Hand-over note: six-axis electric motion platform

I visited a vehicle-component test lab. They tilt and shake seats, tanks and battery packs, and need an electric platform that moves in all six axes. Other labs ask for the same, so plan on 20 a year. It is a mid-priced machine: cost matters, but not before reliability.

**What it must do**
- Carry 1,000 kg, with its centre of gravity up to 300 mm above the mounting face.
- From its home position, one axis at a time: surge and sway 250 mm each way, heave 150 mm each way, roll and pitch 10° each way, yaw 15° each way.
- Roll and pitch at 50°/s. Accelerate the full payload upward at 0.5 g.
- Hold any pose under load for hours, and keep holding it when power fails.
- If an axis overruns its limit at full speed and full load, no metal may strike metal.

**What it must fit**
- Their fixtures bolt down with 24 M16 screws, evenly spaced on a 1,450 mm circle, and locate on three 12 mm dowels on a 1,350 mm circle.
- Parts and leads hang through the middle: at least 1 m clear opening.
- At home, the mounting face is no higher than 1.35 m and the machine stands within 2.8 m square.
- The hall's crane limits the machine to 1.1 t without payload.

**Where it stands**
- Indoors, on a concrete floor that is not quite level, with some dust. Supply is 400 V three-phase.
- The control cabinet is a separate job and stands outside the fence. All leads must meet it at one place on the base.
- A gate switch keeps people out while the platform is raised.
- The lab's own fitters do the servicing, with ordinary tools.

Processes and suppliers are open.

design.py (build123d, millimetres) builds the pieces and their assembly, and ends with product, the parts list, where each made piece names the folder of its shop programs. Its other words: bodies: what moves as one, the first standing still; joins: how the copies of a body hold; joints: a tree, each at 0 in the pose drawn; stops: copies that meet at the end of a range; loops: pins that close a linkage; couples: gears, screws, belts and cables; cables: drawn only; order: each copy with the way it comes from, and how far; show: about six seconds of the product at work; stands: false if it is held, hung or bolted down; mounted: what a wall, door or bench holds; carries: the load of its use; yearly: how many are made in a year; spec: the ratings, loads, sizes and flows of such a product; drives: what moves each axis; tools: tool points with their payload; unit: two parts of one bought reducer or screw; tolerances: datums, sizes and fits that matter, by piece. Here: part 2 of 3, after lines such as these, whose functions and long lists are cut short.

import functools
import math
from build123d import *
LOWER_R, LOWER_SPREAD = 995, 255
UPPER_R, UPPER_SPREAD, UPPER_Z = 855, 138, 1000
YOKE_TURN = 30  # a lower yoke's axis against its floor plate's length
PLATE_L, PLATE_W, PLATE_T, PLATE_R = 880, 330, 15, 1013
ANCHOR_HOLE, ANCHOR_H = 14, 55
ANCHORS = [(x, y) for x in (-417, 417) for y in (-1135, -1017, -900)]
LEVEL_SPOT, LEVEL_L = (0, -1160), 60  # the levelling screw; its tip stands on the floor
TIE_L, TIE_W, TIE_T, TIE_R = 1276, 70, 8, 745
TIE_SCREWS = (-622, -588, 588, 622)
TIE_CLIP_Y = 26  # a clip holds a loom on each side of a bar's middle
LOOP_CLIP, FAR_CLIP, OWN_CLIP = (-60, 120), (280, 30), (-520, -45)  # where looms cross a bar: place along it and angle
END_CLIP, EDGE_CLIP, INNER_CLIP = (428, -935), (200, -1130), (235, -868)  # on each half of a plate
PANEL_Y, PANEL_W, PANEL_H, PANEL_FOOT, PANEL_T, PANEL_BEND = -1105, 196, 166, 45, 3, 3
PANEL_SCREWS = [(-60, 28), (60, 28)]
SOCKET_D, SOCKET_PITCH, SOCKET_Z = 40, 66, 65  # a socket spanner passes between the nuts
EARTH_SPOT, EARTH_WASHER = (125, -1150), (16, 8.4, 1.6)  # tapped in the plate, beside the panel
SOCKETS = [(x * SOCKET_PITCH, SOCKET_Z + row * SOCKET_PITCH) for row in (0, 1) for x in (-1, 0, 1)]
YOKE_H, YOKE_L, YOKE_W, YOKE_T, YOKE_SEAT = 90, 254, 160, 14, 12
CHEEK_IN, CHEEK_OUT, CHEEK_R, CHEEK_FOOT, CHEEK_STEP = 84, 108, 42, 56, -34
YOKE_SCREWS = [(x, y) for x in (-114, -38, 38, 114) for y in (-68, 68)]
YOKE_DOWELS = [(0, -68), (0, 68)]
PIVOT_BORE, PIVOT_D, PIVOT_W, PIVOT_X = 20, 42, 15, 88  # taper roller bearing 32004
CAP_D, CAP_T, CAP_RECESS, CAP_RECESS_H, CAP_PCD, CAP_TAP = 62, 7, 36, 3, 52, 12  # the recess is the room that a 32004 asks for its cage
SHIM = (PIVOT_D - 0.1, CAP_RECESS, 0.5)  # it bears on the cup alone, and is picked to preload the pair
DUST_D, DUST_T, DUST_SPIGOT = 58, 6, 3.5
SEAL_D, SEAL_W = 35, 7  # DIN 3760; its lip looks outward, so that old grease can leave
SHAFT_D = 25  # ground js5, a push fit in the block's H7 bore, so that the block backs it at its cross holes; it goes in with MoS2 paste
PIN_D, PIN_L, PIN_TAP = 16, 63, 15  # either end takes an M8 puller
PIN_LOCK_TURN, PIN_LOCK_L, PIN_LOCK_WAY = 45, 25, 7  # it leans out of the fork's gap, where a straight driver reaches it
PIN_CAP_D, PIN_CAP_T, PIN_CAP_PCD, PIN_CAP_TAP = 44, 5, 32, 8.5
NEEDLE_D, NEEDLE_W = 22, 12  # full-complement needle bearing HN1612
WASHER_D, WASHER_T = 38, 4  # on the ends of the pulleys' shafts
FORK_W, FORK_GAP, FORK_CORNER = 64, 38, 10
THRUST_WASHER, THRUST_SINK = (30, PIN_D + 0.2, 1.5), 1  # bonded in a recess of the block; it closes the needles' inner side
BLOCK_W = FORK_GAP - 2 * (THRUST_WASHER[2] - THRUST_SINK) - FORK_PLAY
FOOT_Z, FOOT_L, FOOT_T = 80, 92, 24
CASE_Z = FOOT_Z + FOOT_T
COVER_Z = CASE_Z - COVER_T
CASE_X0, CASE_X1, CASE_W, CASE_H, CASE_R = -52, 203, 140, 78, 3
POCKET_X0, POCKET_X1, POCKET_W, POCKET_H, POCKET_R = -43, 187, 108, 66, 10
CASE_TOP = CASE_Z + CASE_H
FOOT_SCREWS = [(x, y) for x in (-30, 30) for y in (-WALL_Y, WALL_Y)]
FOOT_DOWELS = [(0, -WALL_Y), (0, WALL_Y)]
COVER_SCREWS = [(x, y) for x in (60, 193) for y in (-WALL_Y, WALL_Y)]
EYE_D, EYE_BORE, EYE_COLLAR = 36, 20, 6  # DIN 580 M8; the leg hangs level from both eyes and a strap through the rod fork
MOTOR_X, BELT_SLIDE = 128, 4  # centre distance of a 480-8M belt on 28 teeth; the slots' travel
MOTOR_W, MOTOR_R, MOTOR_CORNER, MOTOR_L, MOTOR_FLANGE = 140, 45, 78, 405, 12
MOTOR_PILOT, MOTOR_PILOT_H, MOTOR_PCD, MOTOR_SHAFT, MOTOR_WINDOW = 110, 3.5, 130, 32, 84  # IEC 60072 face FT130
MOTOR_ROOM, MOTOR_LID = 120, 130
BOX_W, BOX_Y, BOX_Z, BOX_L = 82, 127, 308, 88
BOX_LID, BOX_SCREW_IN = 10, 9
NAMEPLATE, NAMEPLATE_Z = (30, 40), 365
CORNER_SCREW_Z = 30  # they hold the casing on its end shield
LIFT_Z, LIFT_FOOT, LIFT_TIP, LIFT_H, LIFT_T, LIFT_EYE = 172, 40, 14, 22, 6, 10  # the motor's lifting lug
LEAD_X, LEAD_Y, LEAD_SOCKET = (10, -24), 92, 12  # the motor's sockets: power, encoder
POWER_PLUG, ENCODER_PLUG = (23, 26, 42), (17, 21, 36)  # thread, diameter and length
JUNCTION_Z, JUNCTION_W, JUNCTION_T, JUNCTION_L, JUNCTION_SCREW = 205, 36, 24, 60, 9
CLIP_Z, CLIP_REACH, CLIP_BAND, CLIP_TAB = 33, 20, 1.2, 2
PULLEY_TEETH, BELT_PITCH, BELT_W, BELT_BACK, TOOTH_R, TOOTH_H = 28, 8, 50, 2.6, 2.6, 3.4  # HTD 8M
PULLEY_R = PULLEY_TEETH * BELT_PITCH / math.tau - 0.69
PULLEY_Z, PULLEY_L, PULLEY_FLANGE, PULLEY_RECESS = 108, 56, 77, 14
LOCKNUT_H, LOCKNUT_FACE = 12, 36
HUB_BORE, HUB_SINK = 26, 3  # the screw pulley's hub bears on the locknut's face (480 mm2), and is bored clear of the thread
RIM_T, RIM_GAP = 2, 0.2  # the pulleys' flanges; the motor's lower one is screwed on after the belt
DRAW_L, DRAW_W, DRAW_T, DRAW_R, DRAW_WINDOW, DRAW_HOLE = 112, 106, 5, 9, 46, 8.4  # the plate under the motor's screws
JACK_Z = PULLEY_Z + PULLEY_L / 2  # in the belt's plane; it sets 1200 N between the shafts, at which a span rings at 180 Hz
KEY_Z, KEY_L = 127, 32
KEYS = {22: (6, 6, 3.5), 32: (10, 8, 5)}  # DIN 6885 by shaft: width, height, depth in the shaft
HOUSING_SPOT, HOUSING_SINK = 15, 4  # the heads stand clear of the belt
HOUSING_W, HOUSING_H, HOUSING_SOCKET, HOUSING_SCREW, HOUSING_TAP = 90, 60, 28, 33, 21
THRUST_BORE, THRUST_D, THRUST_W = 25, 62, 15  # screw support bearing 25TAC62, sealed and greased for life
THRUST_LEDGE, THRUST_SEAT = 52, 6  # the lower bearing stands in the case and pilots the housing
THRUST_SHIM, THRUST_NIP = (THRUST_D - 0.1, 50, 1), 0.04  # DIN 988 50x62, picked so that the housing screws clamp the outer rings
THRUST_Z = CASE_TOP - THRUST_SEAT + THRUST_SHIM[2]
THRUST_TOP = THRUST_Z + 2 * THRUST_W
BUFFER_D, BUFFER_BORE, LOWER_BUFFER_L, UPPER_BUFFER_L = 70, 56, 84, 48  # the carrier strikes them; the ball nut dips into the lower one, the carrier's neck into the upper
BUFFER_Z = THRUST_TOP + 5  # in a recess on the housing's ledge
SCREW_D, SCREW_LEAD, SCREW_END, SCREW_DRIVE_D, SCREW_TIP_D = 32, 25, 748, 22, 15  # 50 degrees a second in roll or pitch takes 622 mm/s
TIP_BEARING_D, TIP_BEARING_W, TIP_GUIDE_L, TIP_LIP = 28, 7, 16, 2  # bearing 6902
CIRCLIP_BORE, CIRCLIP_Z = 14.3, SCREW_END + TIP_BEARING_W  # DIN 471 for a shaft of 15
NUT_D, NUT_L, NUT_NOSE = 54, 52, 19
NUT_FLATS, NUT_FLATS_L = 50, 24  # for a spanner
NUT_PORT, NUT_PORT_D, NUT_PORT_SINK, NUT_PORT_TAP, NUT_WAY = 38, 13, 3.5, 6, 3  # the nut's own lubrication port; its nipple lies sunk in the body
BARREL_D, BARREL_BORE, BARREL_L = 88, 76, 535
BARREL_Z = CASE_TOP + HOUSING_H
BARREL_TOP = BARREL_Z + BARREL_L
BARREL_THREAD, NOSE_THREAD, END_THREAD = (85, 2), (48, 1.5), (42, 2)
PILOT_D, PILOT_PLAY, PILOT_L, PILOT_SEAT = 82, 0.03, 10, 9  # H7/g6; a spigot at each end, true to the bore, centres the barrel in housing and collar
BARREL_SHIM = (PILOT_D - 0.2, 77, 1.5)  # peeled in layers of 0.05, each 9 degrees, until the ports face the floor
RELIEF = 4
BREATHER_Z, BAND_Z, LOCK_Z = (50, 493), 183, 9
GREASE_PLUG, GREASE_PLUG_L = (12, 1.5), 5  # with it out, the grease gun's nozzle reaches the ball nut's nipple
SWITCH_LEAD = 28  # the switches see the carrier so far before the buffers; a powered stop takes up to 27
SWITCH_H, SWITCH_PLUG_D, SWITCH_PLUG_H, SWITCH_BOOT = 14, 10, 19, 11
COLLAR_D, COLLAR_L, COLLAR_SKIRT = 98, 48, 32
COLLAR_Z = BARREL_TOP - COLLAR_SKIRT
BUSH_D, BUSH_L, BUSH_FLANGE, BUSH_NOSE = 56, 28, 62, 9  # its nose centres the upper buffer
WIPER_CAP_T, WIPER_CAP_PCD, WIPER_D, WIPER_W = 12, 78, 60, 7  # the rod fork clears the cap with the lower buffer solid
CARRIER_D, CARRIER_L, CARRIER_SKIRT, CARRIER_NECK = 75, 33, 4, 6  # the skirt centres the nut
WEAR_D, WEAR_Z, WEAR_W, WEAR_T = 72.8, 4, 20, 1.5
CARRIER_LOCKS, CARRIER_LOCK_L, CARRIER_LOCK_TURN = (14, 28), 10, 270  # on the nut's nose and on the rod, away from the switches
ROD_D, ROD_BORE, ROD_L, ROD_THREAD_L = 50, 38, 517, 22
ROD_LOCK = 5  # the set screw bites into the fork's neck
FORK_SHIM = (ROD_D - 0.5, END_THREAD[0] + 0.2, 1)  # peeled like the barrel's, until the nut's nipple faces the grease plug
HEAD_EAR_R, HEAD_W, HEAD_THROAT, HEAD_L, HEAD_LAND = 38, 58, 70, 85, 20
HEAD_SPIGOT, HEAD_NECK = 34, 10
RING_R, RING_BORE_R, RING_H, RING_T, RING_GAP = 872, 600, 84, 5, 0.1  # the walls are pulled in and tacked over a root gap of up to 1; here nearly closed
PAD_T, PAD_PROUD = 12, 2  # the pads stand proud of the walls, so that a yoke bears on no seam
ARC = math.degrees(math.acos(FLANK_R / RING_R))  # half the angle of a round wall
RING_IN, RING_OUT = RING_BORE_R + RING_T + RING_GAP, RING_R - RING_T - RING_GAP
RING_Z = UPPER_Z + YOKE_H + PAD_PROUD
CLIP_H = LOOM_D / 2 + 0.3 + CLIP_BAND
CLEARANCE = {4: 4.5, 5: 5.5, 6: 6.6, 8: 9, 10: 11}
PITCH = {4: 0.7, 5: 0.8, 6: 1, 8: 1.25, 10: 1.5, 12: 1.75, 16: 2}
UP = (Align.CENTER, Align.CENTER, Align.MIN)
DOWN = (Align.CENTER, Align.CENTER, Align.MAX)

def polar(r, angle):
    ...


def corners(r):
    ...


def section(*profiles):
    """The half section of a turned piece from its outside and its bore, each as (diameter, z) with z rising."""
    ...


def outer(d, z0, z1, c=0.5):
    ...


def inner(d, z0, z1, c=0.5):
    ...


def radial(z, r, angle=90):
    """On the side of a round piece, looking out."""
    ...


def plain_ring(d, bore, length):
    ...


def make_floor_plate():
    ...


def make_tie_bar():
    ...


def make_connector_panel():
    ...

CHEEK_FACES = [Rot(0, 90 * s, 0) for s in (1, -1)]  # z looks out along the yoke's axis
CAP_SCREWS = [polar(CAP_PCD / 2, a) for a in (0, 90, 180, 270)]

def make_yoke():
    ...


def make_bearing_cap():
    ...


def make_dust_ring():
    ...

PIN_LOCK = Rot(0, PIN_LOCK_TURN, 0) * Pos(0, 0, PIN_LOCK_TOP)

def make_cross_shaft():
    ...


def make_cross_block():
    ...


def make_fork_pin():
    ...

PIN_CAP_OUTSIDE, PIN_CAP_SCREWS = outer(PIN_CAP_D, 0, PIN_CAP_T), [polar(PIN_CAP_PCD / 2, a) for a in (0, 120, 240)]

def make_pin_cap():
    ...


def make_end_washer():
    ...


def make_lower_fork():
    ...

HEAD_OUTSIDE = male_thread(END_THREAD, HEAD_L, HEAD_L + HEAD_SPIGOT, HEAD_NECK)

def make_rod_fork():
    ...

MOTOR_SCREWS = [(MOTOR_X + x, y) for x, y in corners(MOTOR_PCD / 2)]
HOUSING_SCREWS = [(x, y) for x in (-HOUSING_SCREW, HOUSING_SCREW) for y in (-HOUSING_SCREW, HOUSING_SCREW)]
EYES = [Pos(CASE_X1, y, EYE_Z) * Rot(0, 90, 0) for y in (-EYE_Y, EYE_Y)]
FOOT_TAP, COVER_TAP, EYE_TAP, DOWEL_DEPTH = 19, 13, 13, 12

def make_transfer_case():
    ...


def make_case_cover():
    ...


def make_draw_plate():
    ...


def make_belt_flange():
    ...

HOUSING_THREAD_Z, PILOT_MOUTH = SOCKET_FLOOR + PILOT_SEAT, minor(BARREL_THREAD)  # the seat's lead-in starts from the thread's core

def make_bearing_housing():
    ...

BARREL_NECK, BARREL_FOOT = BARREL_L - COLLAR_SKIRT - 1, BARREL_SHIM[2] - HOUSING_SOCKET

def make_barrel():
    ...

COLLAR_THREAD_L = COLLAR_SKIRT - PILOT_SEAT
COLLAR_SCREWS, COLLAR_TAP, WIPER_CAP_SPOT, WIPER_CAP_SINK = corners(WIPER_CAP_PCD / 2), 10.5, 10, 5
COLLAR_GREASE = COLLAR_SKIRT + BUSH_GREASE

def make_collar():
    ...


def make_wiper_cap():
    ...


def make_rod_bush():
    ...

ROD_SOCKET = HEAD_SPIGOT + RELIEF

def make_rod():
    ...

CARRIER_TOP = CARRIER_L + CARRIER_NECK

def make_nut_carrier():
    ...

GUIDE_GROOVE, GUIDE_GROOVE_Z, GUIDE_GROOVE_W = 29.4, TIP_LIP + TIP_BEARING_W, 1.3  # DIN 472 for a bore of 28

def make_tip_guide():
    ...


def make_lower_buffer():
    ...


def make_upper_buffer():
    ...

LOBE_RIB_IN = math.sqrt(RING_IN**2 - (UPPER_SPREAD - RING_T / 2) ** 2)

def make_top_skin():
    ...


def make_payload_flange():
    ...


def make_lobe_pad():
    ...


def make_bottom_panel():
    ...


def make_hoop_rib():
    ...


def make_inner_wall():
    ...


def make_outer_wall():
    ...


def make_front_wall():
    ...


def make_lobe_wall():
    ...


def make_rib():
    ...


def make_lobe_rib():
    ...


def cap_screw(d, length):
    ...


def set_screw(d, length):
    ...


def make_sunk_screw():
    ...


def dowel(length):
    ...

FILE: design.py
def hex_nut(bore, flats, height):
    with BuildPart() as nut:
        with BuildSketch():
            RegularPolygon(flats / 2, 6, major_radius=False)
        extrude(amount=height)
        revolve(section([(flats, 0), (flats * 1.17, flats * 0.05), (flats * 1.17, height - flats * 0.05), (flats, height)]), Axis.Z, mode=Mode.INTERSECT)
        Hole(bore / 2)
    return nut.part


def make_anchor_stud():
    # the length that is bonded in the concrete is left off
    with BuildPart() as stud:
        revolve(section(outer(12, -ANCHOR_H, 0, 0.6)), Axis.Z)
    return stud.part


def make_pivot_cone():
    with BuildPart() as cone:
        revolve(section([(29, 0), (29, 1), (37.9, 2), (31.9, 14), (26, 14), (26, PIVOT_W)], inner(PIVOT_BORE, 0, PIVOT_W)), Axis.Z)
    return cone.part


def make_pivot_cup():
    with BuildPart() as cup:
        revolve(section(outer(PIVOT_D, 3, PIVOT_W), [(37.5, 3), (31.5, PIVOT_W)]), Axis.Z)
    return cup.part


def motor_section():
    with BuildSketch() as sketch:
        RectangleRounded(MOTOR_W, MOTOR_W, MOTOR_R)
        Rectangle(2 * MOTOR_CORNER, 2 * MOTOR_CORNER, rotation=45, mode=Mode.INTERSECT)
    return sketch.sketch


def junction_seat(side):
    """On a corner of the motor, looking out; y runs along the motor."""
    return Location(Plane((*polar(MOTOR_CORNER, 90 - 45 * side), JUNCTION_Z), x_dir=(*polar(1, 180 - 45 * side), 0), z_dir=(*polar(1, 90 - 45 * side), 0)))


CLIP_SEAT = Pos(0, MOTOR_W / 2, CLIP_Z + CLIP_REACH) * Rot(-90, 0, 0)
POWER_SEAT, ENCODER_SEAT = (Pos(x, LEAD_Y, BOX_Z) * Rot(180, 0, 0) for x in LEAD_X)
STATOR, BRAKE, ENCODER = (45, 285), (305, 350), (356, 388)  # inside the motor


def make_motor():
    with BuildPart() as motor:
        with BuildSketch():
            RectangleRounded(MOTOR_W, MOTOR_W, 14)
        extrude(amount=MOTOR_FLANGE)
        extrude(motor_section(), amount=MOTOR_L)
        revolve(section([(2 * MOTOR_W, 0), (2 * MOTOR_W, MOTOR_L - 30), (MOTOR_W - 2, MOTOR_L)]), Axis.Z, mode=Mode.INTERSECT)
        Cylinder(MOTOR_PILOT / 2, MOTOR_PILOT_H, align=DOWN)
        with BuildSketch(Plane.XY.offset(MOTOR_FLANGE + 10)):  # cooling grooves
            with PolarLocations(MOTOR_W / 2, 4), Locations(*[(0, s * y) for s in (1, -1) for y in (20, 28, 36)]):
                Rectangle(9, 3.5)
        extrude(amount=MOTOR_L, mode=Mode.SUBTRACT)
        with BuildSketch(Plane.XZ.offset(-MOTOR_ROOM / 2)):  # terminal box
            with Locations((0, BOX_Z + BOX_L / 2)):
                RectangleRounded(BOX_W, BOX_L, 6)
        extrude(amount=MOTOR_ROOM / 2 - BOX_Y)
        chamfer(motor.faces().sort_by(Axis.Y)[-1].edges(), 3)
        with BuildSketch(Plane.XZ.offset(BOX_LID - BOX_Y)):  # the seam of its lid
            with Locations((0, BOX_Z + BOX_L / 2)):
                Rectangle(BOX_W + 2, BOX_L + 2)
                RectangleRounded(BOX_W - 2, BOX_L - 2, 5, mode=Mode.SUBTRACT)
        extrude(amount=1, mode=Mode.SUBTRACT)
        with Locations(radial(BOX_Z + BOX_L / 2, BOX_Y)), GridLocations(BOX_L - 2 * BOX_SCREW_IN, BOX_W - 2 * BOX_SCREW_IN, 2, 2):  # and its screws
            Cylinder(3.5, 1.5, align=UP)
        with Locations(radial(NAMEPLATE_Z, MOTOR_W / 2, 180)):
            Box(*NAMEPLATE[::-1], 1.6)
        for seat, (d, *_) in ((POWER_SEAT, POWER_PLUG), (ENCODER_SEAT, ENCODER_PLUG)):
            with Locations(seat):
                Cylinder(d / 2, LEAD_SOCKET, align=UP)
        with Locations(*[radial(CORNER_SCREW_Z, MOTOR_CORNER, a) for a in range(45, 360, 90)]):
            Cylinder(3.5, 1.5, align=UP)
        revolve(section([(40.1, -MOTOR_PILOT_H), (40.1, 25), (MOTOR_ROOM, 25), (MOTOR_ROOM, STATOR[0]), (78, STATOR[0]), (78, STATOR[1]), (MOTOR_ROOM, STATOR[1]), (MOTOR_ROOM, BRAKE[0] - 14),
                         (30.1, BRAKE[0] - 14), (30.1, BRAKE[0]), (MOTOR_ROOM, BRAKE[0]), (MOTOR_ROOM, MOTOR_L)]), Axis.Z, mode=Mode.SUBTRACT)
        with Locations(*[Pos(x, y) * Rot(180, 0, 0) for x, y in corners(MOTOR_PCD / 2)]):
            Cylinder(4, 17, align=DOWN, mode=Mode.SUBTRACT)
        with Locations(*[junction_seat(s) * Pos(0, y) for s in (1, -1) for y in (-JUNCTION_SCREW, JUNCTION_SCREW)]):
            Cylinder(2, 10, align=DOWN, mode=Mode.SUBTRACT)
        with Locations(CLIP_SEAT):
            Cylinder(3, 12, align=DOWN, mode=Mode.SUBTRACT)
    return motor.part


def make_motor_lug():
    with BuildPart() as lug:
        with BuildSketch(Plane.XZ):
            Polygon((-LIFT_FOOT / 2, 0), (LIFT_FOOT / 2, 0), (LIFT_TIP / 2, LIFT_H), (-LIFT_TIP / 2, LIFT_H), align=None)
            with Locations((0, LIFT_H / 2)):
                Circle(LIFT_EYE / 2, mode=Mode.SUBTRACT)
        extrude(amount=LIFT_T / 2, both=True)
    return lug.part


def key_shape(shaft, z):
    """A parallel key in its seat on the +x side of a shaft, from z up."""
    width, height, depth = KEYS[shaft]
    with BuildPart(mode=Mode.PRIVATE) as key:
        with BuildSketch(Plane.YZ.offset(shaft / 2 - depth)):
            with Locations((0, z + KEY_L / 2)):
                SlotOverall(KEY_L, width, rotation=90)
        extrude(amount=height)
    return key.part


SHAFT_END, SHAFT_SHOULDER = PULLEY_Z + PULLEY_RECESS + 1, PULLEY_Z + PULLEY_L


def make_motor_rotor():
    end, shoulder = SHAFT_END - CASE_TOP, SHAFT_SHOULDER - CASE_TOP
    with BuildPart() as rotor:
        revolve(section(outer(MOTOR_SHAFT, end, 0, 1)[:2] + [(MOTOR_SHAFT, shoulder), (40, shoulder), (40, 25.05), (50, 25.05), (50, STATOR[0]), (76, STATOR[0]), (76, STATOR[1]), (40, STATOR[1]),
                                                           (40, BRAKE[0] - 14.05), (30, BRAKE[0] - 14.05), (30, BRAKE[1]), (12, BRAKE[1]), (12, ENCODER[1] - 10)]), Axis.Z)
        add(key_shape(MOTOR_SHAFT, KEY_Z - CASE_TOP), mode=Mode.SUBTRACT)
        with Locations((0, 0, end)):
            Cylinder(4, 20, align=UP, mode=Mode.SUBTRACT)
    return rotor.part


def make_motor_brake():
    with BuildPart() as brake:
        revolve(section([(112, BRAKE[0]), (112, BRAKE[0] + 6), (96, BRAKE[0] + 6), (96, BRAKE[0] + 13), (112, BRAKE[0] + 13), (112, BRAKE[1]), (70, BRAKE[1]), (70, ENCODER[0])], [(30.5, BRAKE[0]), (30.5, ENCODER[0])]), Axis.Z)
    return brake.part


def make_motor_encoder():
    with BuildPart() as encoder:
        revolve(section([(66, ENCODER[0]), (66, ENCODER[0] + 3), (58, ENCODER[0] + 3), (58, ENCODER[1] - 2), (54, ENCODER[1])]), Axis.Z)
        with Locations((0, 0, ENCODER[0])):
            Cylinder(6.1, ENCODER[1] - ENCODER[0] - 8, align=UP, mode=Mode.SUBTRACT)
    return encoder.part


def make_motor_lid():
    with BuildPart() as lid:
        revolve(section([(MOTOR_ROOM, MOTOR_L - 4), (MOTOR_ROOM, MOTOR_L), (MOTOR_LID, MOTOR_L), (MOTOR_LID, MOTOR_L + 1.5), (MOTOR_LID - 2, MOTOR_L + 2.5)]), Axis.Z)
    return lid.part


def keyway(bore, length):
    width, height, depth = KEYS[bore]
    with BuildPart(mode=Mode.PRIVATE) as slot:
        Box(bore / 2 - depth + height + 0.3, width, length, align=(Align.MIN, Align.CENTER, Align.MIN))
    return slot.part


def make_pulley(bore):
    with BuildPart() as pulley:
        with BuildSketch():
            Circle(PULLEY_R)
            with PolarLocations(PULLEY_R, PULLEY_TEETH):
                SlotCenterToCenter(2 * (TOOTH_H - TOOTH_R), 2 * TOOTH_R, mode=Mode.SUBTRACT)
        extrude(amount=PULLEY_L)
        with Locations((0, 0, PULLEY_L)):  # the belt slides on from the plain end
            Cylinder(PULLEY_FLANGE / 2, RIM_T, align=DOWN)
        revolve(section([(WASHER_D + 0.2, 0), (WASHER_D + 0.2, PULLEY_RECESS), (bore, PULLEY_RECESS), (bore, PULLEY_L - 0.5), (bore + 1, PULLEY_L)]), Axis.Z, mode=Mode.SUBTRACT)
        add(keyway(bore, PULLEY_L), mode=Mode.SUBTRACT)
    return pulley.part


def make_screw_pulley():
    top = THRUST_Z - LOCKNUT_H - PULLEY_Z
    with BuildPart() as pulley:
        add(make_pulley(SCREW_DRIVE_D))
        with Locations((0, 0, top)):
            Cylinder(LOCKNUT_FACE / 2, top - PULLEY_L, align=DOWN)
            Cylinder(HUB_BORE / 2, HUB_SINK, align=DOWN, mode=Mode.SUBTRACT)
        add(keyway(SCREW_DRIVE_D, top), mode=Mode.SUBTRACT)
    return pulley.part


def make_belt():
    r, tooth = PULLEY_R + 0.03, TOOTH_R - 0.2
    with BuildPart() as belt:
        with BuildSketch():
            with Locations((MOTOR_X / 2, 0)):
                SlotCenterToCenter(MOTOR_X, 2 * (r + BELT_BACK))
                SlotCenterToCenter(MOTOR_X, 2 * r, mode=Mode.SUBTRACT)
            with Locations(*[(x, s * (r - 0.6)) for s in (1, -1) for x in range(3 * BELT_PITCH, MOTOR_X - 2 * BELT_PITCH, BELT_PITCH)]):  # teeth on the free spans only
                Circle(tooth)
        extrude(amount=BELT_W)
    return belt.part


def make_ball_screw():
    with BuildPart() as screw:
        revolve(section([(SCREW_DRIVE_D - 2, SHAFT_END), (SCREW_DRIVE_D, SHAFT_END + 1), (SCREW_DRIVE_D, SHAFT_SHOULDER), (THRUST_BORE, SHAFT_SHOULDER), (THRUST_BORE, THRUST_TOP), (SCREW_D, THRUST_TOP),
                         (SCREW_D, SCREW_END - 3), (19, SCREW_END - 3), (19, SCREW_END), (SCREW_TIP_D, SCREW_END), (SCREW_TIP_D, CIRCLIP_Z), (CIRCLIP_BORE, CIRCLIP_Z),
                         (CIRCLIP_BORE, CIRCLIP_Z + 1.1), (SCREW_TIP_D, CIRCLIP_Z + 1.1), (SCREW_TIP_D, CIRCLIP_Z + 3), (SCREW_TIP_D - 2, CIRCLIP_Z + 4)]), Axis.Z)
        add(key_shape(SCREW_DRIVE_D, KEY_Z), mode=Mode.SUBTRACT)
        with Locations((0, 0, SHAFT_END)):
            Cylinder(4, 20, align=UP, mode=Mode.SUBTRACT)
    return screw.part


def make_circlip():
    with BuildPart() as clip:
        with BuildSketch():
            with Locations((-0.5, 0)):
                Circle(8.8)
            with Locations((9, 2.2), (9, -2.2)):
                Circle(1.8)
                Circle(0.85, mode=Mode.SUBTRACT)
            Circle(CIRCLIP_BORE / 2, mode=Mode.SUBTRACT)
            with Locations((9, 0)):
                Rectangle(6, 1, mode=Mode.SUBTRACT)
        extrude(amount=1)
    return clip.part


def make_bore_circlip():
    """Without lugs: those of the screw's circlip turn inside it."""
    with BuildPart() as clip:
        with BuildSketch():
            Circle(GUIDE_GROOVE / 2)
            Circle(GUIDE_GROOVE / 2 - 2, mode=Mode.SUBTRACT)
            with Locations((14, 0)):
                Rectangle(8, 6, mode=Mode.SUBTRACT)
        extrude(amount=1.2)
    return clip.part


NIPPLE_SEAT = radial(NUT_PORT, NUT_D / 2 - NUT_PORT_SINK, 270)


def make_ball_nut():
    with BuildPart() as nut:
        revolve(section([(NUT_D - 2, 0), (NUT_D, 1), (NUT_D, NUT_L), (NOSE_THREAD[0], NUT_L), (NOSE_THREAD[0], NUT_L + NUT_NOSE - 1), (NOSE_THREAD[0] - 2, NUT_L + NUT_NOSE)], inner(SCREW_D + 0.1, 0, NUT_L + NUT_NOSE)), Axis.Z)
        with Locations(*[radial(0, NUT_FLATS / 2, a) for a in (0, 180)]):
            Box(2 * NUT_FLATS_L, NUT_D, NUT_D, align=UP, mode=Mode.SUBTRACT)
        with Locations(NIPPLE_SEAT):
            Cylinder(NUT_PORT_D / 2, NUT_D, align=UP, mode=Mode.SUBTRACT)
            Hole(3, NUT_PORT_TAP)
            Hole(NUT_WAY / 2, NUT_D / 2)
    return nut.part


def make_locknut():
    with BuildPart() as nut:
        revolve(section([(LOCKNUT_FACE, 0), (38, 1), (38, LOCKNUT_H - 2), (33, LOCKNUT_H)], inner(THRUST_BORE, 0, LOCKNUT_H)), Axis.Z)
        with PolarLocations(19, 4):
            Box(4, 5, 2 * LOCKNUT_H, mode=Mode.SUBTRACT)
    return nut.part


def make_lip_seal(bore, d, width):
    """Drawn free: its lip is 0.8 under the shaft and its rim 0.2 over the seat."""
    with BuildPart() as seal:
        revolve(section(outer(d + 0.2, 0, width), [(bore + 4, 0), (bore + 4, 1), (bore - 0.8, width - 2), (bore - 0.8, width - 1.5), (bore + 3, width)]), Axis.Z)
    return seal.part


def make_wear_band():
    with BuildPart() as band:
        add(plain_ring(WEAR_D + 2 * WEAR_T, WEAR_D, WEAR_W - 0.2))
        with PolarLocations(BARREL_BORE / 2, 1, 135):  # the split
            Box(12, 8, WEAR_W, align=UP, mode=Mode.SUBTRACT)
    return band.part


def make_fitting(d, length, flats, stem):
    """A switch, breather or nipple: thread, hexagon and stem."""
    with BuildPart() as fitting:
        Cylinder(d / 2, length, align=DOWN)
        with BuildSketch():
            RegularPolygon(flats / 2, 6, major_radius=False)
        extrude(amount=4)
        revolve(section(stem), Axis.Z)
    return fitting.part


def make_nipple():
    return make_fitting(6, 5, 7, [(4.5, 4), (4.5, 6), (6.5, 7), (6.5, 8), (4, 10)])


def make_flush_nipple():
    with BuildPart() as nipple:
        Cylinder(3, 6, align=DOWN)
        with BuildSketch():
            RegularPolygon(3.5, 6, major_radius=False)
        extrude(amount=3)
        revolve(section([(2, 1.5), (5, 3)]), Axis.Z, mode=Mode.SUBTRACT)
    return nipple.part


def make_grease_plug():
    with BuildPart() as plug:
        Cylinder(GREASE_PLUG[0] / 2, GREASE_PLUG_L, align=DOWN)
        revolve(section([(14, 0), (14, 2), (12, 3)]), Axis.Z)
        with BuildSketch(Plane.XY.offset(3)):
            RegularPolygon(3, 6, major_radius=False)
        extrude(amount=-4, mode=Mode.SUBTRACT)
    return plug.part


def make_switch_plug():
    """An angled plug; the lead leaves along x."""
    with BuildPart() as plug:
        revolve(section(outer(SWITCH_PLUG_D, SWITCH_H / 2, SWITCH_PLUG_H + 4)), Axis.Z)
        with Locations(radial(SWITCH_PLUG_H, 0, 0)):
            Cylinder(3, SWITCH_BOOT, align=UP)
        Cylinder(4, SWITCH_H, align=UP, mode=Mode.SUBTRACT)
    return plug.part


def motor_plug(thread, d, length):
    with BuildPart() as plug:
        revolve(section([(d - 1, 2), (d, 2.5), (d, 16), (d - 3, 17), (d - 3, length - 10), (d - 8, length)]), Axis.Z)
        Cylinder(thread / 2, LEAD_SOCKET, align=UP, mode=Mode.SUBTRACT)
    return plug.part


def make_cable_tie():
    with BuildPart() as tie:
        with BuildSketch() as band:
            Circle(BARREL_D / 2 + 0.6)
            with Locations((*polar(BARREL_D / 2 + 2, 70), 0)):
                Circle(3.2)
            Circle(BARREL_D / 2, mode=Mode.SUBTRACT)
            with Locations((*polar(BARREL_D / 2 + 2, 70), 0)):
                Circle(2.5, mode=Mode.SUBTRACT)
        extrude(amount=4)
    return tie.part


def make_eye_bolt():
    with BuildPart() as eye:
        revolve(section([(7, -EYE_TAP), (8, 0.5 - EYE_TAP), (8, 0), (EYE_BORE, 0), (EYE_BORE, EYE_COLLAR / 2), (EYE_BORE - 4, EYE_COLLAR)]), Axis.Z)
        with Locations(Pos(0, 0, EYE_D / 2 + 0.5) * Rot(90, 0, 0)):
            Torus((EYE_D + EYE_BORE) / 4, (EYE_D - EYE_BORE) / 4)
    return eye.part


def inlet(y):
    """The mouth of a boot on the junction's side, z looking out and down."""
    way = Vector(1, -0.8, 0).normalized()
    return Location(Plane(Vector(JUNCTION_W / 2, y, 0) + 12 * way, x_dir=(0, 0, 1), z_dir=way))


INLETS = ((-12, 16), (14, 11))  # height and diameter: power, encoder
OUTLET = Pos(0, -JUNCTION_L / 2 - 14) * Rot(90, 0, 0)
SWITCH_INLETS = [Pos(JUNCTION_W / 2 - 3.5, -JUNCTION_L / 2 - 6, z) * Rot(90, 0, 0) for z in (-4, 4)]


def make_junction():
    """The moulding in which the loom's jacket ends; it is turned over for a leg of the other hand."""
    with BuildPart() as box:
        with BuildSketch():
            RectangleRounded(JUNCTION_W, JUNCTION_L, 4)
        extrude(amount=JUNCTION_T / 2, both=True)
        chamfer(box.edges().group_by(Axis.Z)[0] + box.edges().group_by(Axis.Z)[-1], 1)
        for y, d in INLETS:
            with Locations(inlet(y)):
                Cylinder(d / 2, 20, align=DOWN)
        with Locations(OUTLET):
            Cylinder(11, 15, align=DOWN)
        with Locations(*SWITCH_INLETS):
            Cylinder(3, 10, align=DOWN)
        with Locations(*[(0, y) for y in (-JUNCTION_SCREW, JUNCTION_SCREW)]):
            Hole(CLEARANCE[4] / 2)
    return box.part


def make_loom_clip():
    """A cushioned P-clip: its screw at the origin, the loom along x."""
    with BuildPart() as clip:
        with BuildSketch(Plane.YZ):
            with Locations((CLIP_REACH, CLIP_H)):
                Circle(CLIP_H)
            with Locations((-7, 0)):
                Rectangle(CLIP_REACH + 7, CLIP_TAB, align=(Align.MIN, Align.MIN))
            with Locations((CLIP_REACH, CLIP_H)):
                Circle(CLIP_H - CLIP_BAND, mode=Mode.SUBTRACT)
        extrude(amount=7, both=True)
        Hole(CLEARANCE[6] / 2)
    return clip.part


def make_socket():
    """A through-panel socket, z toward the machine."""
    with BuildPart() as socket:
        revolve(section([(SOCKET_D, -28), (SOCKET_D, 0), (48, 0), (48, 4), (SOCKET_D, 4), (SOCKET_D, 22)]), Axis.Z)
        with Locations((0, 0, -28)):
            Cylinder(16, 16, align=UP, mode=Mode.SUBTRACT)
    return socket.part


PLUG_L = 78


def make_plug():
    with BuildPart() as plug:
        revolve(section([(44, 6), (46, 7), (46, 28), (38, 30), (38, 58), (26, 64), (26, PLUG_L)]), Axis.Z)
        Cylinder(SOCKET_D / 2, 22, align=UP, mode=Mode.SUBTRACT)
    return plug.part


# ================================================================ Places
SIDES = [1, -1] * 3
TURNS = [0, 0, 120, 120, 240, 240]
PLATES = [Rot(0, 0, t) for t in TURNS[::2]]
HUB = PLATES[1]  # the plate that carries the connectors
LOWER = [Vector(s * LOWER_SPREAD, -LOWER_R, PLATE_T + YOKE_H).rotate(Axis.Z, t) for s, t in zip(SIDES, TURNS)]
UPPER = [Vector(-s * UPPER_SPREAD, -UPPER_R, UPPER_Z).rotate(Axis.Z, t + 60 * s) for s, t in zip(SIDES, TURNS)]
LEAN_AXES = [Vector(s, 0, 0).rotate(Axis.Z, t - YOKE_TURN * s) for s, t in zip(SIDES, TURNS)]
LEG_AXES = [(b - a).normalized() for a, b in zip(LOWER, UPPER)]
SWING_AXES = [w.cross(a).normalized() for w, a in zip(LEG_AXES, LEAN_AXES)]
LEG_L = (UPPER[0] - LOWER[0]).length
ROD_Z = LEG_L - HEAD_L - FORK_SHIM[2] - ROD_L
NUT_Z = ROD_Z - NUT_NOSE - NUT_L
CARRIER_Z = NUT_Z + NUT_L - CARRIER_SKIRT
CARRIER_ENDS = BUFFER_Z + LOWER_BUFFER_L, BARREL_TOP - UPPER_BUFFER_L
STROKE = [round(CARRIER_ENDS[0] - CARRIER_Z, 1), round(CARRIER_ENDS[1] - CARRIER_Z - CARRIER_L, 1)]
SWITCH_Z = CARRIER_ENDS[0] + SWITCH_LEAD - BARREL_Z, CARRIER_ENDS[1] - SWITCH_LEAD - BARREL_Z
NIPPLE_Z = round(NUT_Z + NUT_PORT - BARREL_Z)  # the nut is greased with the platform at home
BARREL_PORTS = [*((z, 90, (8, 1)) for z in SWITCH_Z + BREATHER_Z), (NIPPLE_Z, 270, GREASE_PLUG)]  # height, angle, thread

LEGS = [Location(Plane(p, x_dir=v.cross(w), z_dir=w)) for p, v, w in zip(LOWER, SWING_AXES, LEG_AXES)]
ROLLS = [Rot(0, 0, 90 - 90 * s) for s in SIDES]  # turns +y to the side that faces the floor
RODS = [leg * roll for leg, roll in zip(LEGS, ROLLS)]
BARRELS = [leg * Pos(0, 0, BARREL_Z) * roll for leg, roll in zip(LEGS, ROLLS)]
COLLARS = [leg * Pos(0, 0, COLLAR_Z) * roll for leg, roll in zip(LEGS, ROLLS)]
MOTORS = [leg * Pos(MOTOR_X, 0, CASE_TOP) * roll for leg, roll in zip(LEGS, ROLLS)]
SHAFTS = [leg * Pos(x, 0, 0) for x in (0, MOTOR_X) for leg in LEGS]
LIFT_SEATS = {1: radial(LIFT_Z, MOTOR_CORNER, -45), -1: radial(LIFT_Z, MOTOR_W / 2, 180)}  # outward on either hand; on the second beside the junction's corner
JUNCTION_SEATS = [motor * junction_seat(s) for motor, s in zip(MOTORS, SIDES)]
JUNCTIONS = [seat * Pos(0, 0, JUNCTION_T / 2) * Rot(0, 90 - 90 * s, 0) for seat, s in zip(JUNCTION_SEATS, SIDES)]
SWITCHES = [barrel * radial(z, BARREL_D / 2) * Rot(0, 0, turn) for barrel, s in zip(BARRELS, SIDES) for z, turn in zip(SWITCH_Z, (-90 * s, 0))]
YOKES = [Location(Plane(p, x_dir=a, z_dir=(0, 0, z))) for points, z in ((LOWER, 1), (UPPER, -1)) for p, a in zip(points, LEAN_AXES)]
CROSSES = [Location(Plane(p, x_dir=s * v.cross(a), z_dir=s * a)) for points, s in ((LOWER, -1), (UPPER, 1)) for p, a, v in zip(points, LEAN_AXES, SWING_AXES)]
FORKS = LEGS + [leg * Pos(0, 0, LEG_L) * Rot(180, 0, 0) for leg in LEGS]
CHEEKS = [yoke * face for yoke in YOKES for face in CHEEK_FACES]
EARS = [fork * Rot(-90 * s, 0, 0) for fork in FORKS for s in (1, -1)]
TIES = [Rot(0, 0, t + 60) * Pos(0, -TIE_R, PLATE_T) for t in TURNS[::2]]
STUDS = [plate * Pos(x, y) for plate in PLATES for x, y in ANCHORS]
PANEL = HUB * Pos(0, PANEL_Y, PLATE_T)
PORTS = [PANEL * Pos(x, PANEL_T, z) * Rot(-90, 0, 0) for x, z in SOCKETS]
EARTH = HUB * Pos(*EARTH_SPOT, PLATE_T)
ARCS = [Pos(0, 0, RING_Z) * Rot(0, 0, t) for t in TURNS[::2]]
LOBES = [arc * Rot(0, 0, 60) for arc in ARCS]
ON_EDGE = Rot(0, 0, -90) * Rot(90, 0, 0) * Pos(0, 0, -RING_T / 2)
FLIP = Rot(180, 0, 0)


def at(frames, *spots):
    return [frame * Pos(*spot) for frame in frames for spot in spots]


def hanging(frames, spots, z):
    """Screws that go in from below."""
    return [frame * Pos(x, y, z) * FLIP for frame in frames for x, y in spots]


def plate_clip(plate, side, spot, turn):
    return plate * Pos(side * spot[0], spot[1], PLATE_T) * Rot(0, 0, side * turn)


def tie_clip(tie, side):
    """Upside down, so that its loop hangs beside the bar: inside for side 1."""
    return tie * Pos(0, side * TIE_CLIP_Y, TIE_T + CLIP_TAB) * Rot(0, 0, 90 + 90 * side) * FLIP


def crossing_clip(tie, side, x, turn):
    return tie * Pos(side * x, 0, TIE_T) * Rot(0, 0, side * turn)


LEG_TIES = [TIES[(k // 2 - k % 2) % 3] for k in range(6)]  # the bar that a leg leans over
ROUTES = [(-1, "near"), (-1, "far"), (1, "own"), (-1, "own"), (1, "far"), (1, "near")]  # the side from which a loom reaches the sockets, and where its leg stands


def loom_clips(k):
    """The clips of a loom on the base, from its leg onward; the first ends its slack loop."""
    (hub_side, route), side, plate = ROUTES[k], SIDES[k], PLATES[k // 2]
    tie, landing = TIES[hub_side > 0], crossing_clip(LEG_TIES[k], side, *LOOP_CLIP)
    if route == "near":
        return [tie_clip(tie, 1)]
    if route == "own":
        return [landing, crossing_clip(tie, side, *OWN_CLIP), plate_clip(plate, side, INNER_CLIP, 0)]
    return [landing, plate_clip(plate, side, END_CLIP, -90), plate_clip(plate, side, EDGE_CLIP, 180), plate_clip(plate, -side, EDGE_CLIP, 180), plate_clip(plate, -side, END_CLIP, -90),
            tie_clip(tie, -1), crossing_clip(tie, -hub_side, *FAR_CLIP)]


BASE_CLIPS = [clip for k in range(6) for clip in loom_clips(k)]
BASE_CLIP_SCREWS = [Pos((clip * Pos(0, 0, CLIP_TAB / 2)).position) * Pos(0, 0, CLIP_TAB / 2) for clip in BASE_CLIPS]


def put(piece, places):
    return [place * piece for place in places]


if __name__ == "__main__":
    assembly = Compound(children=[
        *put(make_floor_plate(), PLATES),  # Floor plate
        *put(make_tie_bar(), TIES),  # Tie bar
        *put(cap_screw(10, 20), at(TIES, *[(x, 0, TIE_T) for x in TIE_SCREWS])),  # Tie screw
        *put(make_anchor_stud(), at(STUDS, (0, 0, ANCHOR_H))),  # Anchor stud
        *put(plain_ring(24, 13, 2.5), at(STUDS, (0, 0, PLATE_T))),  # Anchor washer
        *put(hex_nut(12, 18, 10.8), at(STUDS, (0, 0, PLATE_T + 2.5))),  # Anchor nut
        *put(cap_screw(10, LEVEL_L), at(PLATES, (*LEVEL_SPOT, LEVEL_L))),  # Levelling screw
        *put(make_connector_panel(), [PANEL]),  # Connector panel
        *put(cap_screw(8, 16), at([PANEL], *[(x, y, PANEL_T) for x, y in PANEL_SCREWS])),  # Panel screw
        *put(make_socket(), PORTS),  # Base socket
        *put(hex_nut(SOCKET_D, 46, 6), at(PORTS, (0, 0, -PANEL_T - 6))),  # Socket nut
        *put(make_plug(), PORTS),  # Loom plug
        *put(plain_ring(*EARTH_WASHER), [EARTH]),  # Earth washer
        *put(cap_screw(8, 12), at([EARTH], (0, 0, EARTH_WASHER[2]))),  # Earth bolt
        *put(make_yoke(), YOKES[:6]),  # Lower yoke
        *put(make_yoke(), YOKES[6:]),  # Upper yoke
        *put(cap_screw(10, 25), at(YOKES, *[(x, y, YOKE_SEAT - YOKE_H) for x, y in YOKE_SCREWS])),  # Yoke screw
        *put(dowel(20), at(YOKES, *[(x, y, -YOKE_H - 11) for x, y in YOKE_DOWELS])),  # Yoke dowel
        *put(make_dust_ring(), at(CHEEKS, (0, 0, CHEEK_IN))),  # Dust ring

        *put(make_lip_seal(SHAFT_D, SEAL_D, SEAL_W), hanging(CHEEKS, [(0, 0)], CHEEK_IN - DUST_T + SEAL_W)),  # Pivot seal
        *put(make_pivot_cone(), at(CHEEKS, (0, 0, PIVOT_X))),  # Pivot bearing cone
        *put(make_pivot_cup(), at(CHEEKS, (0, 0, PIVOT_X))),  # Pivot bearing cup
        *put(plain_ring(*SHIM), at(CHEEKS, (0, 0, PIVOT_X + PIVOT_W))),  # Pivot shim
        *put(make_bearing_cap(), at(CHEEKS, (0, 0, CHEEK_OUT))),  # Bearing cap
        *put(cap_screw(5, 16), at(CHEEKS, *[(x, y, CHEEK_OUT + CAP_T) for x, y in CAP_SCREWS])),  # Cap screw
        *put(make_flush_nipple(), at(CHEEKS, (0, 0, CHEEK_OUT + CAP_T))),  # Cap nipple
        *put(make_cross_shaft(), CROSSES),  # Cross shaft
        *put(make_cross_block(), CROSSES),  # Cross block
        *put(make_fork_pin(), EARS[::2]),  # Fork pin
        *put(set_screw(6, PIN_LOCK_L), [cross * PIN_LOCK for cross in CROSSES]),  # Pin set screw
        *put(plain_ring(*THRUST_WASHER), at(EARS, (0, 0, BLOCK_W / 2 - THRUST_SINK))),  # Thrust washer
        *put(plain_ring(NEEDLE_D, PIN_D + 0.05, NEEDLE_W), at(EARS, (0, 0, FORK_GAP / 2 + 0.5))),  # Needle bearing
        *put(make_pin_cap(), at(EARS, (0, 0, FORK_W / 2))),  # Pin cap
        *put(make_sunk_screw(), at(EARS, *[(x, y, FORK_W / 2 + PIN_CAP_T) for x, y in PIN_CAP_SCREWS])),  # Pin screw
        *put(make_nipple(), at(EARS, (0, 0, FORK_W / 2 + PIN_CAP_T))),  # Pin nipple
        *put(make_lower_fork(), LEGS),  # Lower fork
        *put(cap_screw(8, 40), hanging(LEGS, FOOT_SCREWS, FOOT_Z)),  # Fork screw
        *put(dowel(30), at(LEGS, *[(x, y, CASE_Z + DOWEL_DEPTH - 30) for x, y in FOOT_DOWELS])),  # Fork dowel
        *put(make_case_cover(), at(LEGS, (0, 0, COVER_Z))),  # Case cover
        *put(cap_screw(6, 16), hanging(LEGS, COVER_SCREWS, COVER_Z)),  # Cover screw
        *put(make_transfer_case(), at(LEGS, (0, 0, CASE_Z))),  # Transfer case
        *put(make_eye_bolt(), [case * eye for case in at(LEGS, (0, 0, CASE_Z)) for eye in EYES]),  # Eye bolt
        *put(make_motor(), MOTORS),  # Servo motor
        *put(make_motor_rotor(), at(SHAFTS[6:], (0, 0, CASE_TOP))),  # Motor rotor
        *put(make_motor_brake(), MOTORS),  # Motor brake
        *put(make_motor_encoder(), MOTORS),  # Motor encoder
        *put(make_motor_lid(), MOTORS),  # Motor lid
        *put(make_motor_lug(), [motor * LIFT_SEATS[s] for motor, s in zip(MOTORS, SIDES)]),  # Motor lug
        *put(make_draw_plate(), hanging(LEGS, [(MOTOR_X, 0)], CASE_Z + POCKET_H)),  # Draw plate
        *put(cap_screw(8, 30), hanging(LEGS, MOTOR_SCREWS, CASE_Z + POCKET_H - DRAW_T)),  # Motor screw
        *put(cap_screw(8, 30), [leg * radial(JACK_Z, CASE_X1, 0) for leg in LEGS]),  # Jack screw
        *put(make_junction(), JUNCTIONS),  # Leg junction
        *put(cap_screw(4, 30), at(JUNCTION_SEATS, *[(0, y, JUNCTION_T) for y in (-JUNCTION_SCREW, JUNCTION_SCREW)])),  # Junction screw
        *put(motor_plug(*POWER_PLUG), [motor * POWER_SEAT for motor in MOTORS]),  # Power plug
        *put(motor_plug(*ENCODER_PLUG), [motor * ENCODER_SEAT for motor in MOTORS]),  # Encoder plug
        *put(make_loom_clip(), [motor * CLIP_SEAT for motor in MOTORS] + BASE_CLIPS),  # Loom clip
        *put(cap_screw(6, 12), [motor * CLIP_SEAT * Pos(0, 0, CLIP_TAB) for motor in MOTORS] + BASE_CLIP_SCREWS),  # Clip screw
        *put(make_screw_pulley(), at(SHAFTS[:6], (0, 0, PULLEY_Z))),  # Screw pulley
        *put(make_pulley(MOTOR_SHAFT), at(SHAFTS[6:], (0, 0, PULLEY_Z))),  # Motor pulley
        *put(key_shape(SCREW_DRIVE_D, KEY_Z), SHAFTS[:6]),  # Screw key
        *put(key_shape(MOTOR_SHAFT, KEY_Z), SHAFTS[6:]),  # Motor key
        *put(make_end_washer(), at(SHAFTS[:6], (0, 0, PULLEY_Z + PULLEY_RECESS - WASHER_T))),  # Pulley washer
        *put(make_belt_flange(), at(SHAFTS[6:], (0, 0, PULLEY_Z + PULLEY_RECESS - WASHER_T))),  # Belt flange
        *put(cap_screw(8, 20), hanging(SHAFTS, [(0, 0)], PULLEY_Z + PULLEY_RECESS - WASHER_T)),  # Pulley screw
        *put(make_belt(), at(LEGS, (0, 0, PULLEY_Z + (PULLEY_L - BELT_W) / 2))),  # Toothed belt
        *put(make_bearing_housing(), at(LEGS, (0, 0, CASE_TOP))),  # Bearing housing
        *put(cap_screw(8, 25), hanging(LEGS, HOUSING_SCREWS, CASE_Z + POCKET_H + HOUSING_SINK)),  # Housing screw
        *put(plain_ring(*THRUST_SHIM), at(LEGS, (0, 0, CASE_TOP - THRUST_SEAT))),  # Bearing shim
        *put(plain_ring(38, THRUST_BORE, THRUST_W), at(LEGS, (0, 0, THRUST_Z), (0, 0, THRUST_Z + THRUST_W))),  # Screw bearing inner ring
        *put(plain_ring(THRUST_D, 38.06, THRUST_W), at(LEGS, (0, 0, THRUST_Z), (0, 0, THRUST_Z + THRUST_W))),  # Screw bearing outer ring
        *put(make_locknut(), at(LEGS, (0, 0, THRUST_Z - LOCKNUT_H))),  # Locknut
        *put(make_lower_buffer(), at(LEGS, (0, 0, BUFFER_Z))),  # Lower buffer
        *put(make_ball_screw(), LEGS),  # Ball screw
        *put(make_ball_nut(), at(RODS, (0, 0, NUT_Z))),  # Ball nut
        *put(make_flush_nipple(), [nut * NIPPLE_SEAT for nut in at(RODS, (0, 0, NUT_Z))]),  # Grease nipple
        *put(plain_ring(19.2, SCREW_TIP_D, TIP_BEARING_W), at(LEGS, (0, 0, SCREW_END))),  # Tip bearing inner ring
        *put(plain_ring(TIP_BEARING_D, 19.26, TIP_BEARING_W), at(LEGS, (0, 0, SCREW_END))),  # Tip bearing outer ring
        *put(make_tip_guide(), at(LEGS, (0, 0, SCREW_END - TIP_LIP))),  # Tip guide
        *put(make_bore_circlip(), at(LEGS, (0, 0, CIRCLIP_Z + 0.05))),  # Guide circlip
        *put(make_circlip(), at(LEGS, (0, 0, CIRCLIP_Z + 0.05))),  # Tip circlip
        *put(make_nut_carrier(), at(RODS, (0, 0, CARRIER_Z))),  # Nut carrier
        *put(set_screw(5, CARRIER_LOCK_L), [rod * radial(CARRIER_Z + z, NOSE_THREAD[0] / 2 + CARRIER_LOCK_L, CARRIER_LOCK_TURN) for rod in RODS for z in CARRIER_LOCKS]),  # Carrier set screw
        *put(make_wear_band(), at(RODS, (0, 0, CARRIER_Z + WEAR_Z + 0.1))),  # Wear band
        *put(make_rod(), at(RODS, (0, 0, ROD_Z))),  # Rod
        *put(set_screw(5, 5), [rod * radial(ROD_Z + ROD_L - ROD_LOCK, HEAD_OUTSIDE[0][0] / 2 + 5) for rod in RODS]),  # Rod set screw
        *put(plain_ring(*FORK_SHIM), at(RODS, (0, 0, ROD_Z + ROD_L))),  # Fork shim
        *put(make_rod_fork(), FORKS[6:]),  # Rod fork
        *put(make_barrel(), BARRELS),  # Barrel
        *put(plain_ring(*BARREL_SHIM), at(LEGS, (0, 0, BARREL_Z - HOUSING_SOCKET))),  # Barrel shim
        *put(set_screw(4, 4), [leg * radial(BARREL_Z - LOCK_Z, BARREL_THREAD[0] / 2 + 4, 180) for leg in LEGS]),  # Barrel set screw
        *put(make_fitting(8, 5.5, 13, [(8, 4), (8, SWITCH_H)]), SWITCHES),  # Limit switch
        *put(make_switch_plug(), SWITCHES),  # Switch plug
        *put(make_fitting(8, 5, 11, [(10, 4), (7, 8)]), [barrel * radial(z, BARREL_D / 2) for barrel in BARRELS for z in BREATHER_Z]),  # Breather
        *put(make_grease_plug(), [barrel * radial(NIPPLE_Z, BARREL_D / 2, 270) for barrel in BARRELS]),  # Grease plug
        *put(make_cable_tie(), [barrel * Pos(0, 0, BAND_Z) * Rot(0, 0, 20 - 20 * s) for barrel, s in zip(BARRELS, SIDES)]),  # Cable tie
        *put(make_collar(), COLLARS),  # Collar
        *put(set_screw(5, 6), [collar * radial(LOCK_Z, BARREL_THREAD[0] / 2 + 6) for collar in COLLARS]),  # Collar set screw
        *put(make_flush_nipple(), [collar * radial(COLLAR_GREASE, COLLAR_D / 2) for collar in COLLARS]),  # Collar nipple
        *put(make_upper_buffer(), at(LEGS, (0, 0, BARREL_TOP - UPPER_BUFFER_L))),  # Upper buffer
        *put(make_rod_bush(), at(LEGS, (0, 0, BARREL_TOP - BUSH_NOSE))),  # Rod bush
        *put(make_wiper_cap(), at(COLLARS, (0, 0, COLLAR_L))),  # Wiper cap
        *put(make_lip_seal(ROD_D, WIPER_D, WIPER_W), at(COLLARS, (0, 0, COLLAR_L + WIPER_CAP_T - WIPER_W))),  # Wiper
        *put(cap_screw(5, 16), at(COLLARS, *[(x, y, COLLAR_L + WIPER_CAP_T - WIPER_CAP_SINK) for x, y in COLLAR_SCREWS])),  # Wiper cap screw
        *put(make_top_skin(), at(LOBES, (0, 0, RING_H - RING_T))),  # Top skin
        *put(make_payload_flange(), at(ARCS, (0, 0, RING_H))),  # Payload flange
        *put(make_inner_wall(), LOBES),  # Inner wall
        *put(make_front_wall(), ARCS[:1]),  # Front wall
        *put(make_outer_wall(), ARCS[1:]),  # Outer wall
        *put(make_lobe_wall(), LOBES),  # Lobe wall
        *put(make_rib(), [arc * Rot(0, 0, k * ARC / 2) * Pos(0, -RING_IN) * ON_EDGE for arc in ARCS for k in range(-2, 3)]),  # Rib
        *put(make_lobe_rib(), [seat * ON_EDGE for seat in at(LOBES, *[(s * UPPER_SPREAD, -LOBE_RIB_IN, PAD_T - PAD_PROUD) for s in (-1, 1)])]),  # Lobe rib
        *put(make_bottom_panel(), [arc * Rot(0, 0, (k + 0.5) * ARC / 2) for arc in ARCS for k in range(-2, 2)]),  # Bottom panel
        *put(make_hoop_rib(), at(ARCS, (0, 0, -RING_T))),  # Hoop rib
        *put(make_lobe_pad(), at(LOBES, (0, 0, -PAD_PROUD))),  # Lobe pad
    ])


# ================================================================ Product
LEG_NUMBERS = range(6)
BELT_RATIO = 1
MOTOR_RATED, MOTOR_PEAK, MOTOR_RPM, EFFICIENCY = 35, 56, 1500, 0.86  # N m; belt and ball screw together
NEWTONS_PER_NM = math.tau * BELT_RATIO * EFFICIENCY / (SCREW_LEAD / 1000)
PAYLOAD_KG = 1000


def one(piece, k):
    return f"{piece}-{k + 1}"


def some(piece, k, count):
    """The k-th set of count copies."""
    return [one(piece, k * count + i) for i in range(count)]


def xyz(v):
    return [round(c, 6) for c in v]


def way(frame, *direction):
    return xyz((frame * Pos(*direction)).position - frame.position)


def thread(male, size, frame, z0, z1):
    d, pitch = size if isinstance(size, tuple) else (size, PITCH[size])
    return {"male": male, "d": d, "pitch": pitch, "from": xyz((frame * Pos(0, 0, z0)).position), "to": xyz((frame * Pos(0, 0, z1)).position)}


def made(folder, material, finish, *threads):
    return {"folder": folder, "material": material, "finish": finish, **({"threads": list(threads)} if threads else {})}


def unit(name, finish, grams, *threads, material="steel", **more):
    return {"bought": name, "finish": finish, "material": material, "grams": grams, **({"threads": list(threads)} if threads else {}), **more}


def standard(name, finish="blackened steel"):
    return {"bought": name, "finish": finish}


BLACK, YELLOW, ORANGE = "#161d1a paint", "#dba820 paint", "#d48a28 paint"
S235, S355, C45, ALLOY, CASE_STEEL = "mild steel S235", "structural steel S355", "steel C45", "alloy steel 42CrMo4", "case-hardening steel 16MnCr5"
POM, BRONZE = "acetal (POM)", "phosphor bronze"
URETHANE = "TPU"  # cast polyurethane tube of 60 Shore D
MOTOR = "AC servo motor 400 V 5.5 kW 35 N m 1500 rpm with 24 V brake 40 N m, multi-turn absolute encoder and winding probe"
BALL_SCREW = "ball screw 32 x 25 with machined ends and preloaded nut, with spanner flats and M6 grease port"
HERE = Location()

PIECES = {
    "Floor plate": made("floor_plate", S235, "#4b504c paint"),
    "Tie bar": made("tie_bar", S235, "#4b504c paint"),
    "Connector panel": made("connector_panel", S235, BLACK),
    "Lower yoke": made("yoke", "ductile iron", BLACK),
    "Upper yoke": made("yoke", "ductile iron", ORANGE),
    "Bearing cap": made("bearing_cap", C45, "blackened steel"),
    "Dust ring": made("dust_ring", C45, "blackened steel"),
    "Cross shaft": made("cross_shaft", ALLOY, "blackened steel"),
    "Cross block": made("cross_block", ALLOY, "blackened steel"),
    "Fork pin": made("fork_pin", CASE_STEEL, "steel"),
    "Pin cap": made("pin_cap", C45, "blackened steel"),
    "Lower fork": made("lower_fork", ALLOY, BLACK),
    "Rod fork": made("rod_fork", ALLOY, "blackened steel", thread(True, END_THREAD, HERE, HEAD_L + HEAD_NECK, HEAD_L + HEAD_SPIGOT)),
    "Transfer case": made("transfer_case", S355, BLACK),
    "Case cover": made("case_cover", S235, BLACK),
    "Pulley washer": made("end_washer", C45, "blackened steel"),
    "Belt flange": made("belt_flange", C45, "blackened steel"),
    "Draw plate": made("draw_plate", S355, "blackened steel"),
    "Bearing housing": made("bearing_housing", C45, BLACK, thread(False, BARREL_THREAD, HERE, HOUSING_THREAD_Z, HOUSING_H)),
    "Barrel": made("barrel", S355, BLACK, thread(True, BARREL_THREAD, HERE, BARREL_FOOT + PILOT_L, BARREL_SHIM[2] - RELIEF), thread(True, BARREL_THREAD, HERE, BARREL_NECK + RELIEF, BARREL_L - PILOT_L)),
    "Collar": made("collar", C45, BLACK, thread(False, BARREL_THREAD, HERE, 0, COLLAR_THREAD_L)),
    "Wiper cap": made("wiper_cap", C45, BLACK),
    "Rod bush": made("rod_bush", BRONZE, "bronze"),
    "Rod": made("rod", C45, "chrome", thread(True, NOSE_THREAD, HERE, 0, ROD_THREAD_L - RELIEF), thread(False, END_THREAD, HERE, ROD_L - ROD_SOCKET, ROD_L)),
    "Nut carrier": made("nut_carrier", C45, "steel", thread(False, NOSE_THREAD, HERE, CARRIER_SKIRT, CARRIER_TOP)),
    "Tip guide": made("tip_guide", POM, "white plastic"),
    "Lower buffer": made("lower_buffer", URETHANE, "#b8402a rubber"),
    "Upper buffer": made("upper_buffer", URETHANE, "#b8402a rubber"),
    "Top skin": made("top_skin", S235, YELLOW),
    "Payload flange": made("payload_flange", S235, "steel"),
    "Inner wall": made("inner_wall", S235, YELLOW),
    "Front wall": made("front_wall", S235, YELLOW),
    "Outer wall": made("outer_wall", S235, YELLOW),
    "Lobe wall": made("lobe_wall", S235, YELLOW),
    "Rib": made("rib", S235, "#77786f paint"),
    "Lobe rib": made("lobe_rib", S235, "#77786f paint"),  # inside the closed ring there is only shop primer
    "Bottom panel": made("bottom_panel", S235, "#2a2a24 paint"),
    "Hoop rib": made("hoop_rib", S235, "#2a2a24 paint"),
    "Lobe pad": made("lobe_pad", S235, "#2a2a24 paint"),
    "Servo motor": unit(MOTOR, BLACK, 21000, *[thread(False, 8, Pos(x, y), 0, 17) for x, y in corners(MOTOR_PCD / 2)], thread(False, 6, CLIP_SEAT, 0, -12),
                        thread(True, (POWER_PLUG[0], 1), POWER_SEAT, 0, LEAD_SOCKET), thread(True, (ENCODER_PLUG[0], 1), ENCODER_SEAT, 0, LEAD_SOCKET),
                        *[thread(False, 4, junction_seat(s) * Pos(0, y), 0, -10) for s in (1, -1) for y in (-JUNCTION_SCREW, JUNCTION_SCREW)]),
    "Motor rotor": unit(MOTOR, "steel", 9000, thread(False, 8, Pos(0, 0, SHAFT_END - CASE_TOP), 0, 20)),
    "Motor brake": unit(MOTOR, "zinc steel", 2800),
    "Motor encoder": unit(MOTOR, "grey plastic", 200, material="aluminium"),
    "Motor lid": unit(MOTOR, "#2fa9cf paint", 200, material="aluminium"),
    "Motor lug": unit(MOTOR, "zinc steel", 25),
    "Ball screw": unit(BALL_SCREW, "steel", 3420, thread(False, 8, Pos(0, 0, SHAFT_END), 0, 20), thread(True, (THRUST_BORE, 1.5), HERE, SHAFT_SHOULDER, THRUST_Z + 1)),
    "Ball nut": unit(BALL_SCREW, "steel", 680, thread(True, NOSE_THREAD, HERE, NUT_L, NUT_L + NUT_NOSE), thread(False, 6, NIPPLE_SEAT, 0, -NUT_PORT_TAP)),
    "Screw pulley": unit("timing pulley HTD 28-8M-50, one flange, faced hub, bore 22 with keyway", "blackened steel", 1250),
    "Motor pulley": unit("timing pulley HTD 28-8M-50, one flange, bore 32 with keyway", "blackened steel", 1100),
    "Toothed belt": unit("toothed belt HTD 480-8M-50", "black rubber", 130, material="rubber CR"),
    "Screw key": unit("parallel key DIN 6885 A 6x6x32", "steel", 9),
    "Motor key": unit("parallel key DIN 6885 A 10x8x32", "steel", 19),
    "Screw bearing inner ring": unit("angular contact bearing 25TAC62 DDG, 25x62x15, sealed on both sides", "steel", 80),
    "Screw bearing outer ring": unit("angular contact bearing 25TAC62 DDG, 25x62x15, sealed on both sides", "steel", 170),
    "Tip bearing inner ring": standard("BEARING 6902", "steel"),
    "Tip bearing outer ring": standard("BEARING 6902", "steel"),
    "Pivot bearing cone": unit("taper roller bearing 32004, 20x42x15", "steel", 60),
    "Pivot bearing cup": unit("taper roller bearing 32004, 20x42x15", "steel", 38),
    "Pivot shim": unit("shim ring 36x42x0.5 for bearing outer rings", "steel", 1.4),
    "Bearing shim": unit("shim ring DIN 988 50x62x1", "steel", 8),
    "Barrel shim": unit("laminated shim ring 77x82x2.5, peeled to fit", "steel", 7),
    "Fork shim": unit("laminated shim ring 42x49.5x1.5, peeled to fit", "steel", 4),
    "Needle bearing": unit("full-complement drawn cup needle bearing HN1612, 16x22x12", "steel", 14),
    "Thrust washer": unit("thrust washer 16x30x1.5, PTFE on bronze", "bronze", 6, material="bronze"),
    "Locknut": unit("self-locking bearing locknut M25x1.5", "blackened steel", 50, thread(False, (THRUST_BORE, 1.5), HERE, 0, 12)),
    "Pivot seal": unit("radial shaft seal 25x35x7", "black rubber", 7, material="rubber NBR"),
    "Wiper": unit("press-in rod wiper 50x60x7", "black rubber", 14, material="rubber NBR"),
    "Wear band": unit("piston guide band 1.5 x 20, cut from bronze-filled PTFE tape", "brown plastic", 20, material="PTFE", flexible=True),
    "Limit switch": unit("inductive limit switch M8x1, flush, 3 mm, 24 V PNP normally closed, with M8 socket", "blackened steel", 10, thread(True, (8, 1), HERE, 0, -5.5), thread(True, (8, 1), HERE, 4, SWITCH_H)),
    "Switch plug": unit("angled sensor plug M8, 3 poles, keyed", "black plastic", 5, thread(False, (8, 1), HERE, SWITCH_H / 2, SWITCH_H), material="brass"),
    "Power plug": unit("servo power plug M23, 630 V 30 A, keyed", BLACK, 70, thread(False, (POWER_PLUG[0], 1), HERE, 2, LEAD_SOCKET), material="zinc"),
    "Encoder plug": unit("encoder plug M17, 12 poles, keyed", "zinc steel", 35, thread(False, (ENCODER_PLUG[0], 1), HERE, 2, LEAD_SOCKET), material="zinc"),
    "Breather": unit("sintered breather M8x1", "bronze", 6, thread(True, (8, 1), HERE, 0, -5), material="brass"),
    "Pin nipple": unit("grease nipple DIN 71412 A M6", "blackened steel", 3, thread(True, 6, HERE, 0, -5)),
    "Grease plug": unit("blanking plug M12x1.5 with hexagon socket", "zinc steel", 7, thread(True, GREASE_PLUG, HERE, 0, -GREASE_PLUG_L)),
    **{name: unit("flush grease nipple DIN 3405 A M6", "blackened steel", 2, thread(True, 6, HERE, 0, -6)) for name in ("Cap nipple", "Collar nipple", "Grease nipple")},
    "Cable tie": unit("cable tie 4 x 370", "white plastic", 2, material="PA6", flexible=True),
    "Eye bolt": unit("eye bolt DIN 580 M8, 140 kg straight and 70 kg sideways", "zinc steel", 55, thread(True, 8, HERE, 0, -EYE_TAP)),
    "Leg junction": unit("moulded breakout of a ready-made hybrid cable, 630 V 30 A, IP67, with steel-sleeved screw holes", "black plastic", 90, material="PA6-GF30"),
    "Loom clip": unit("cushioned P-clip 18", "blackened steel", 12),
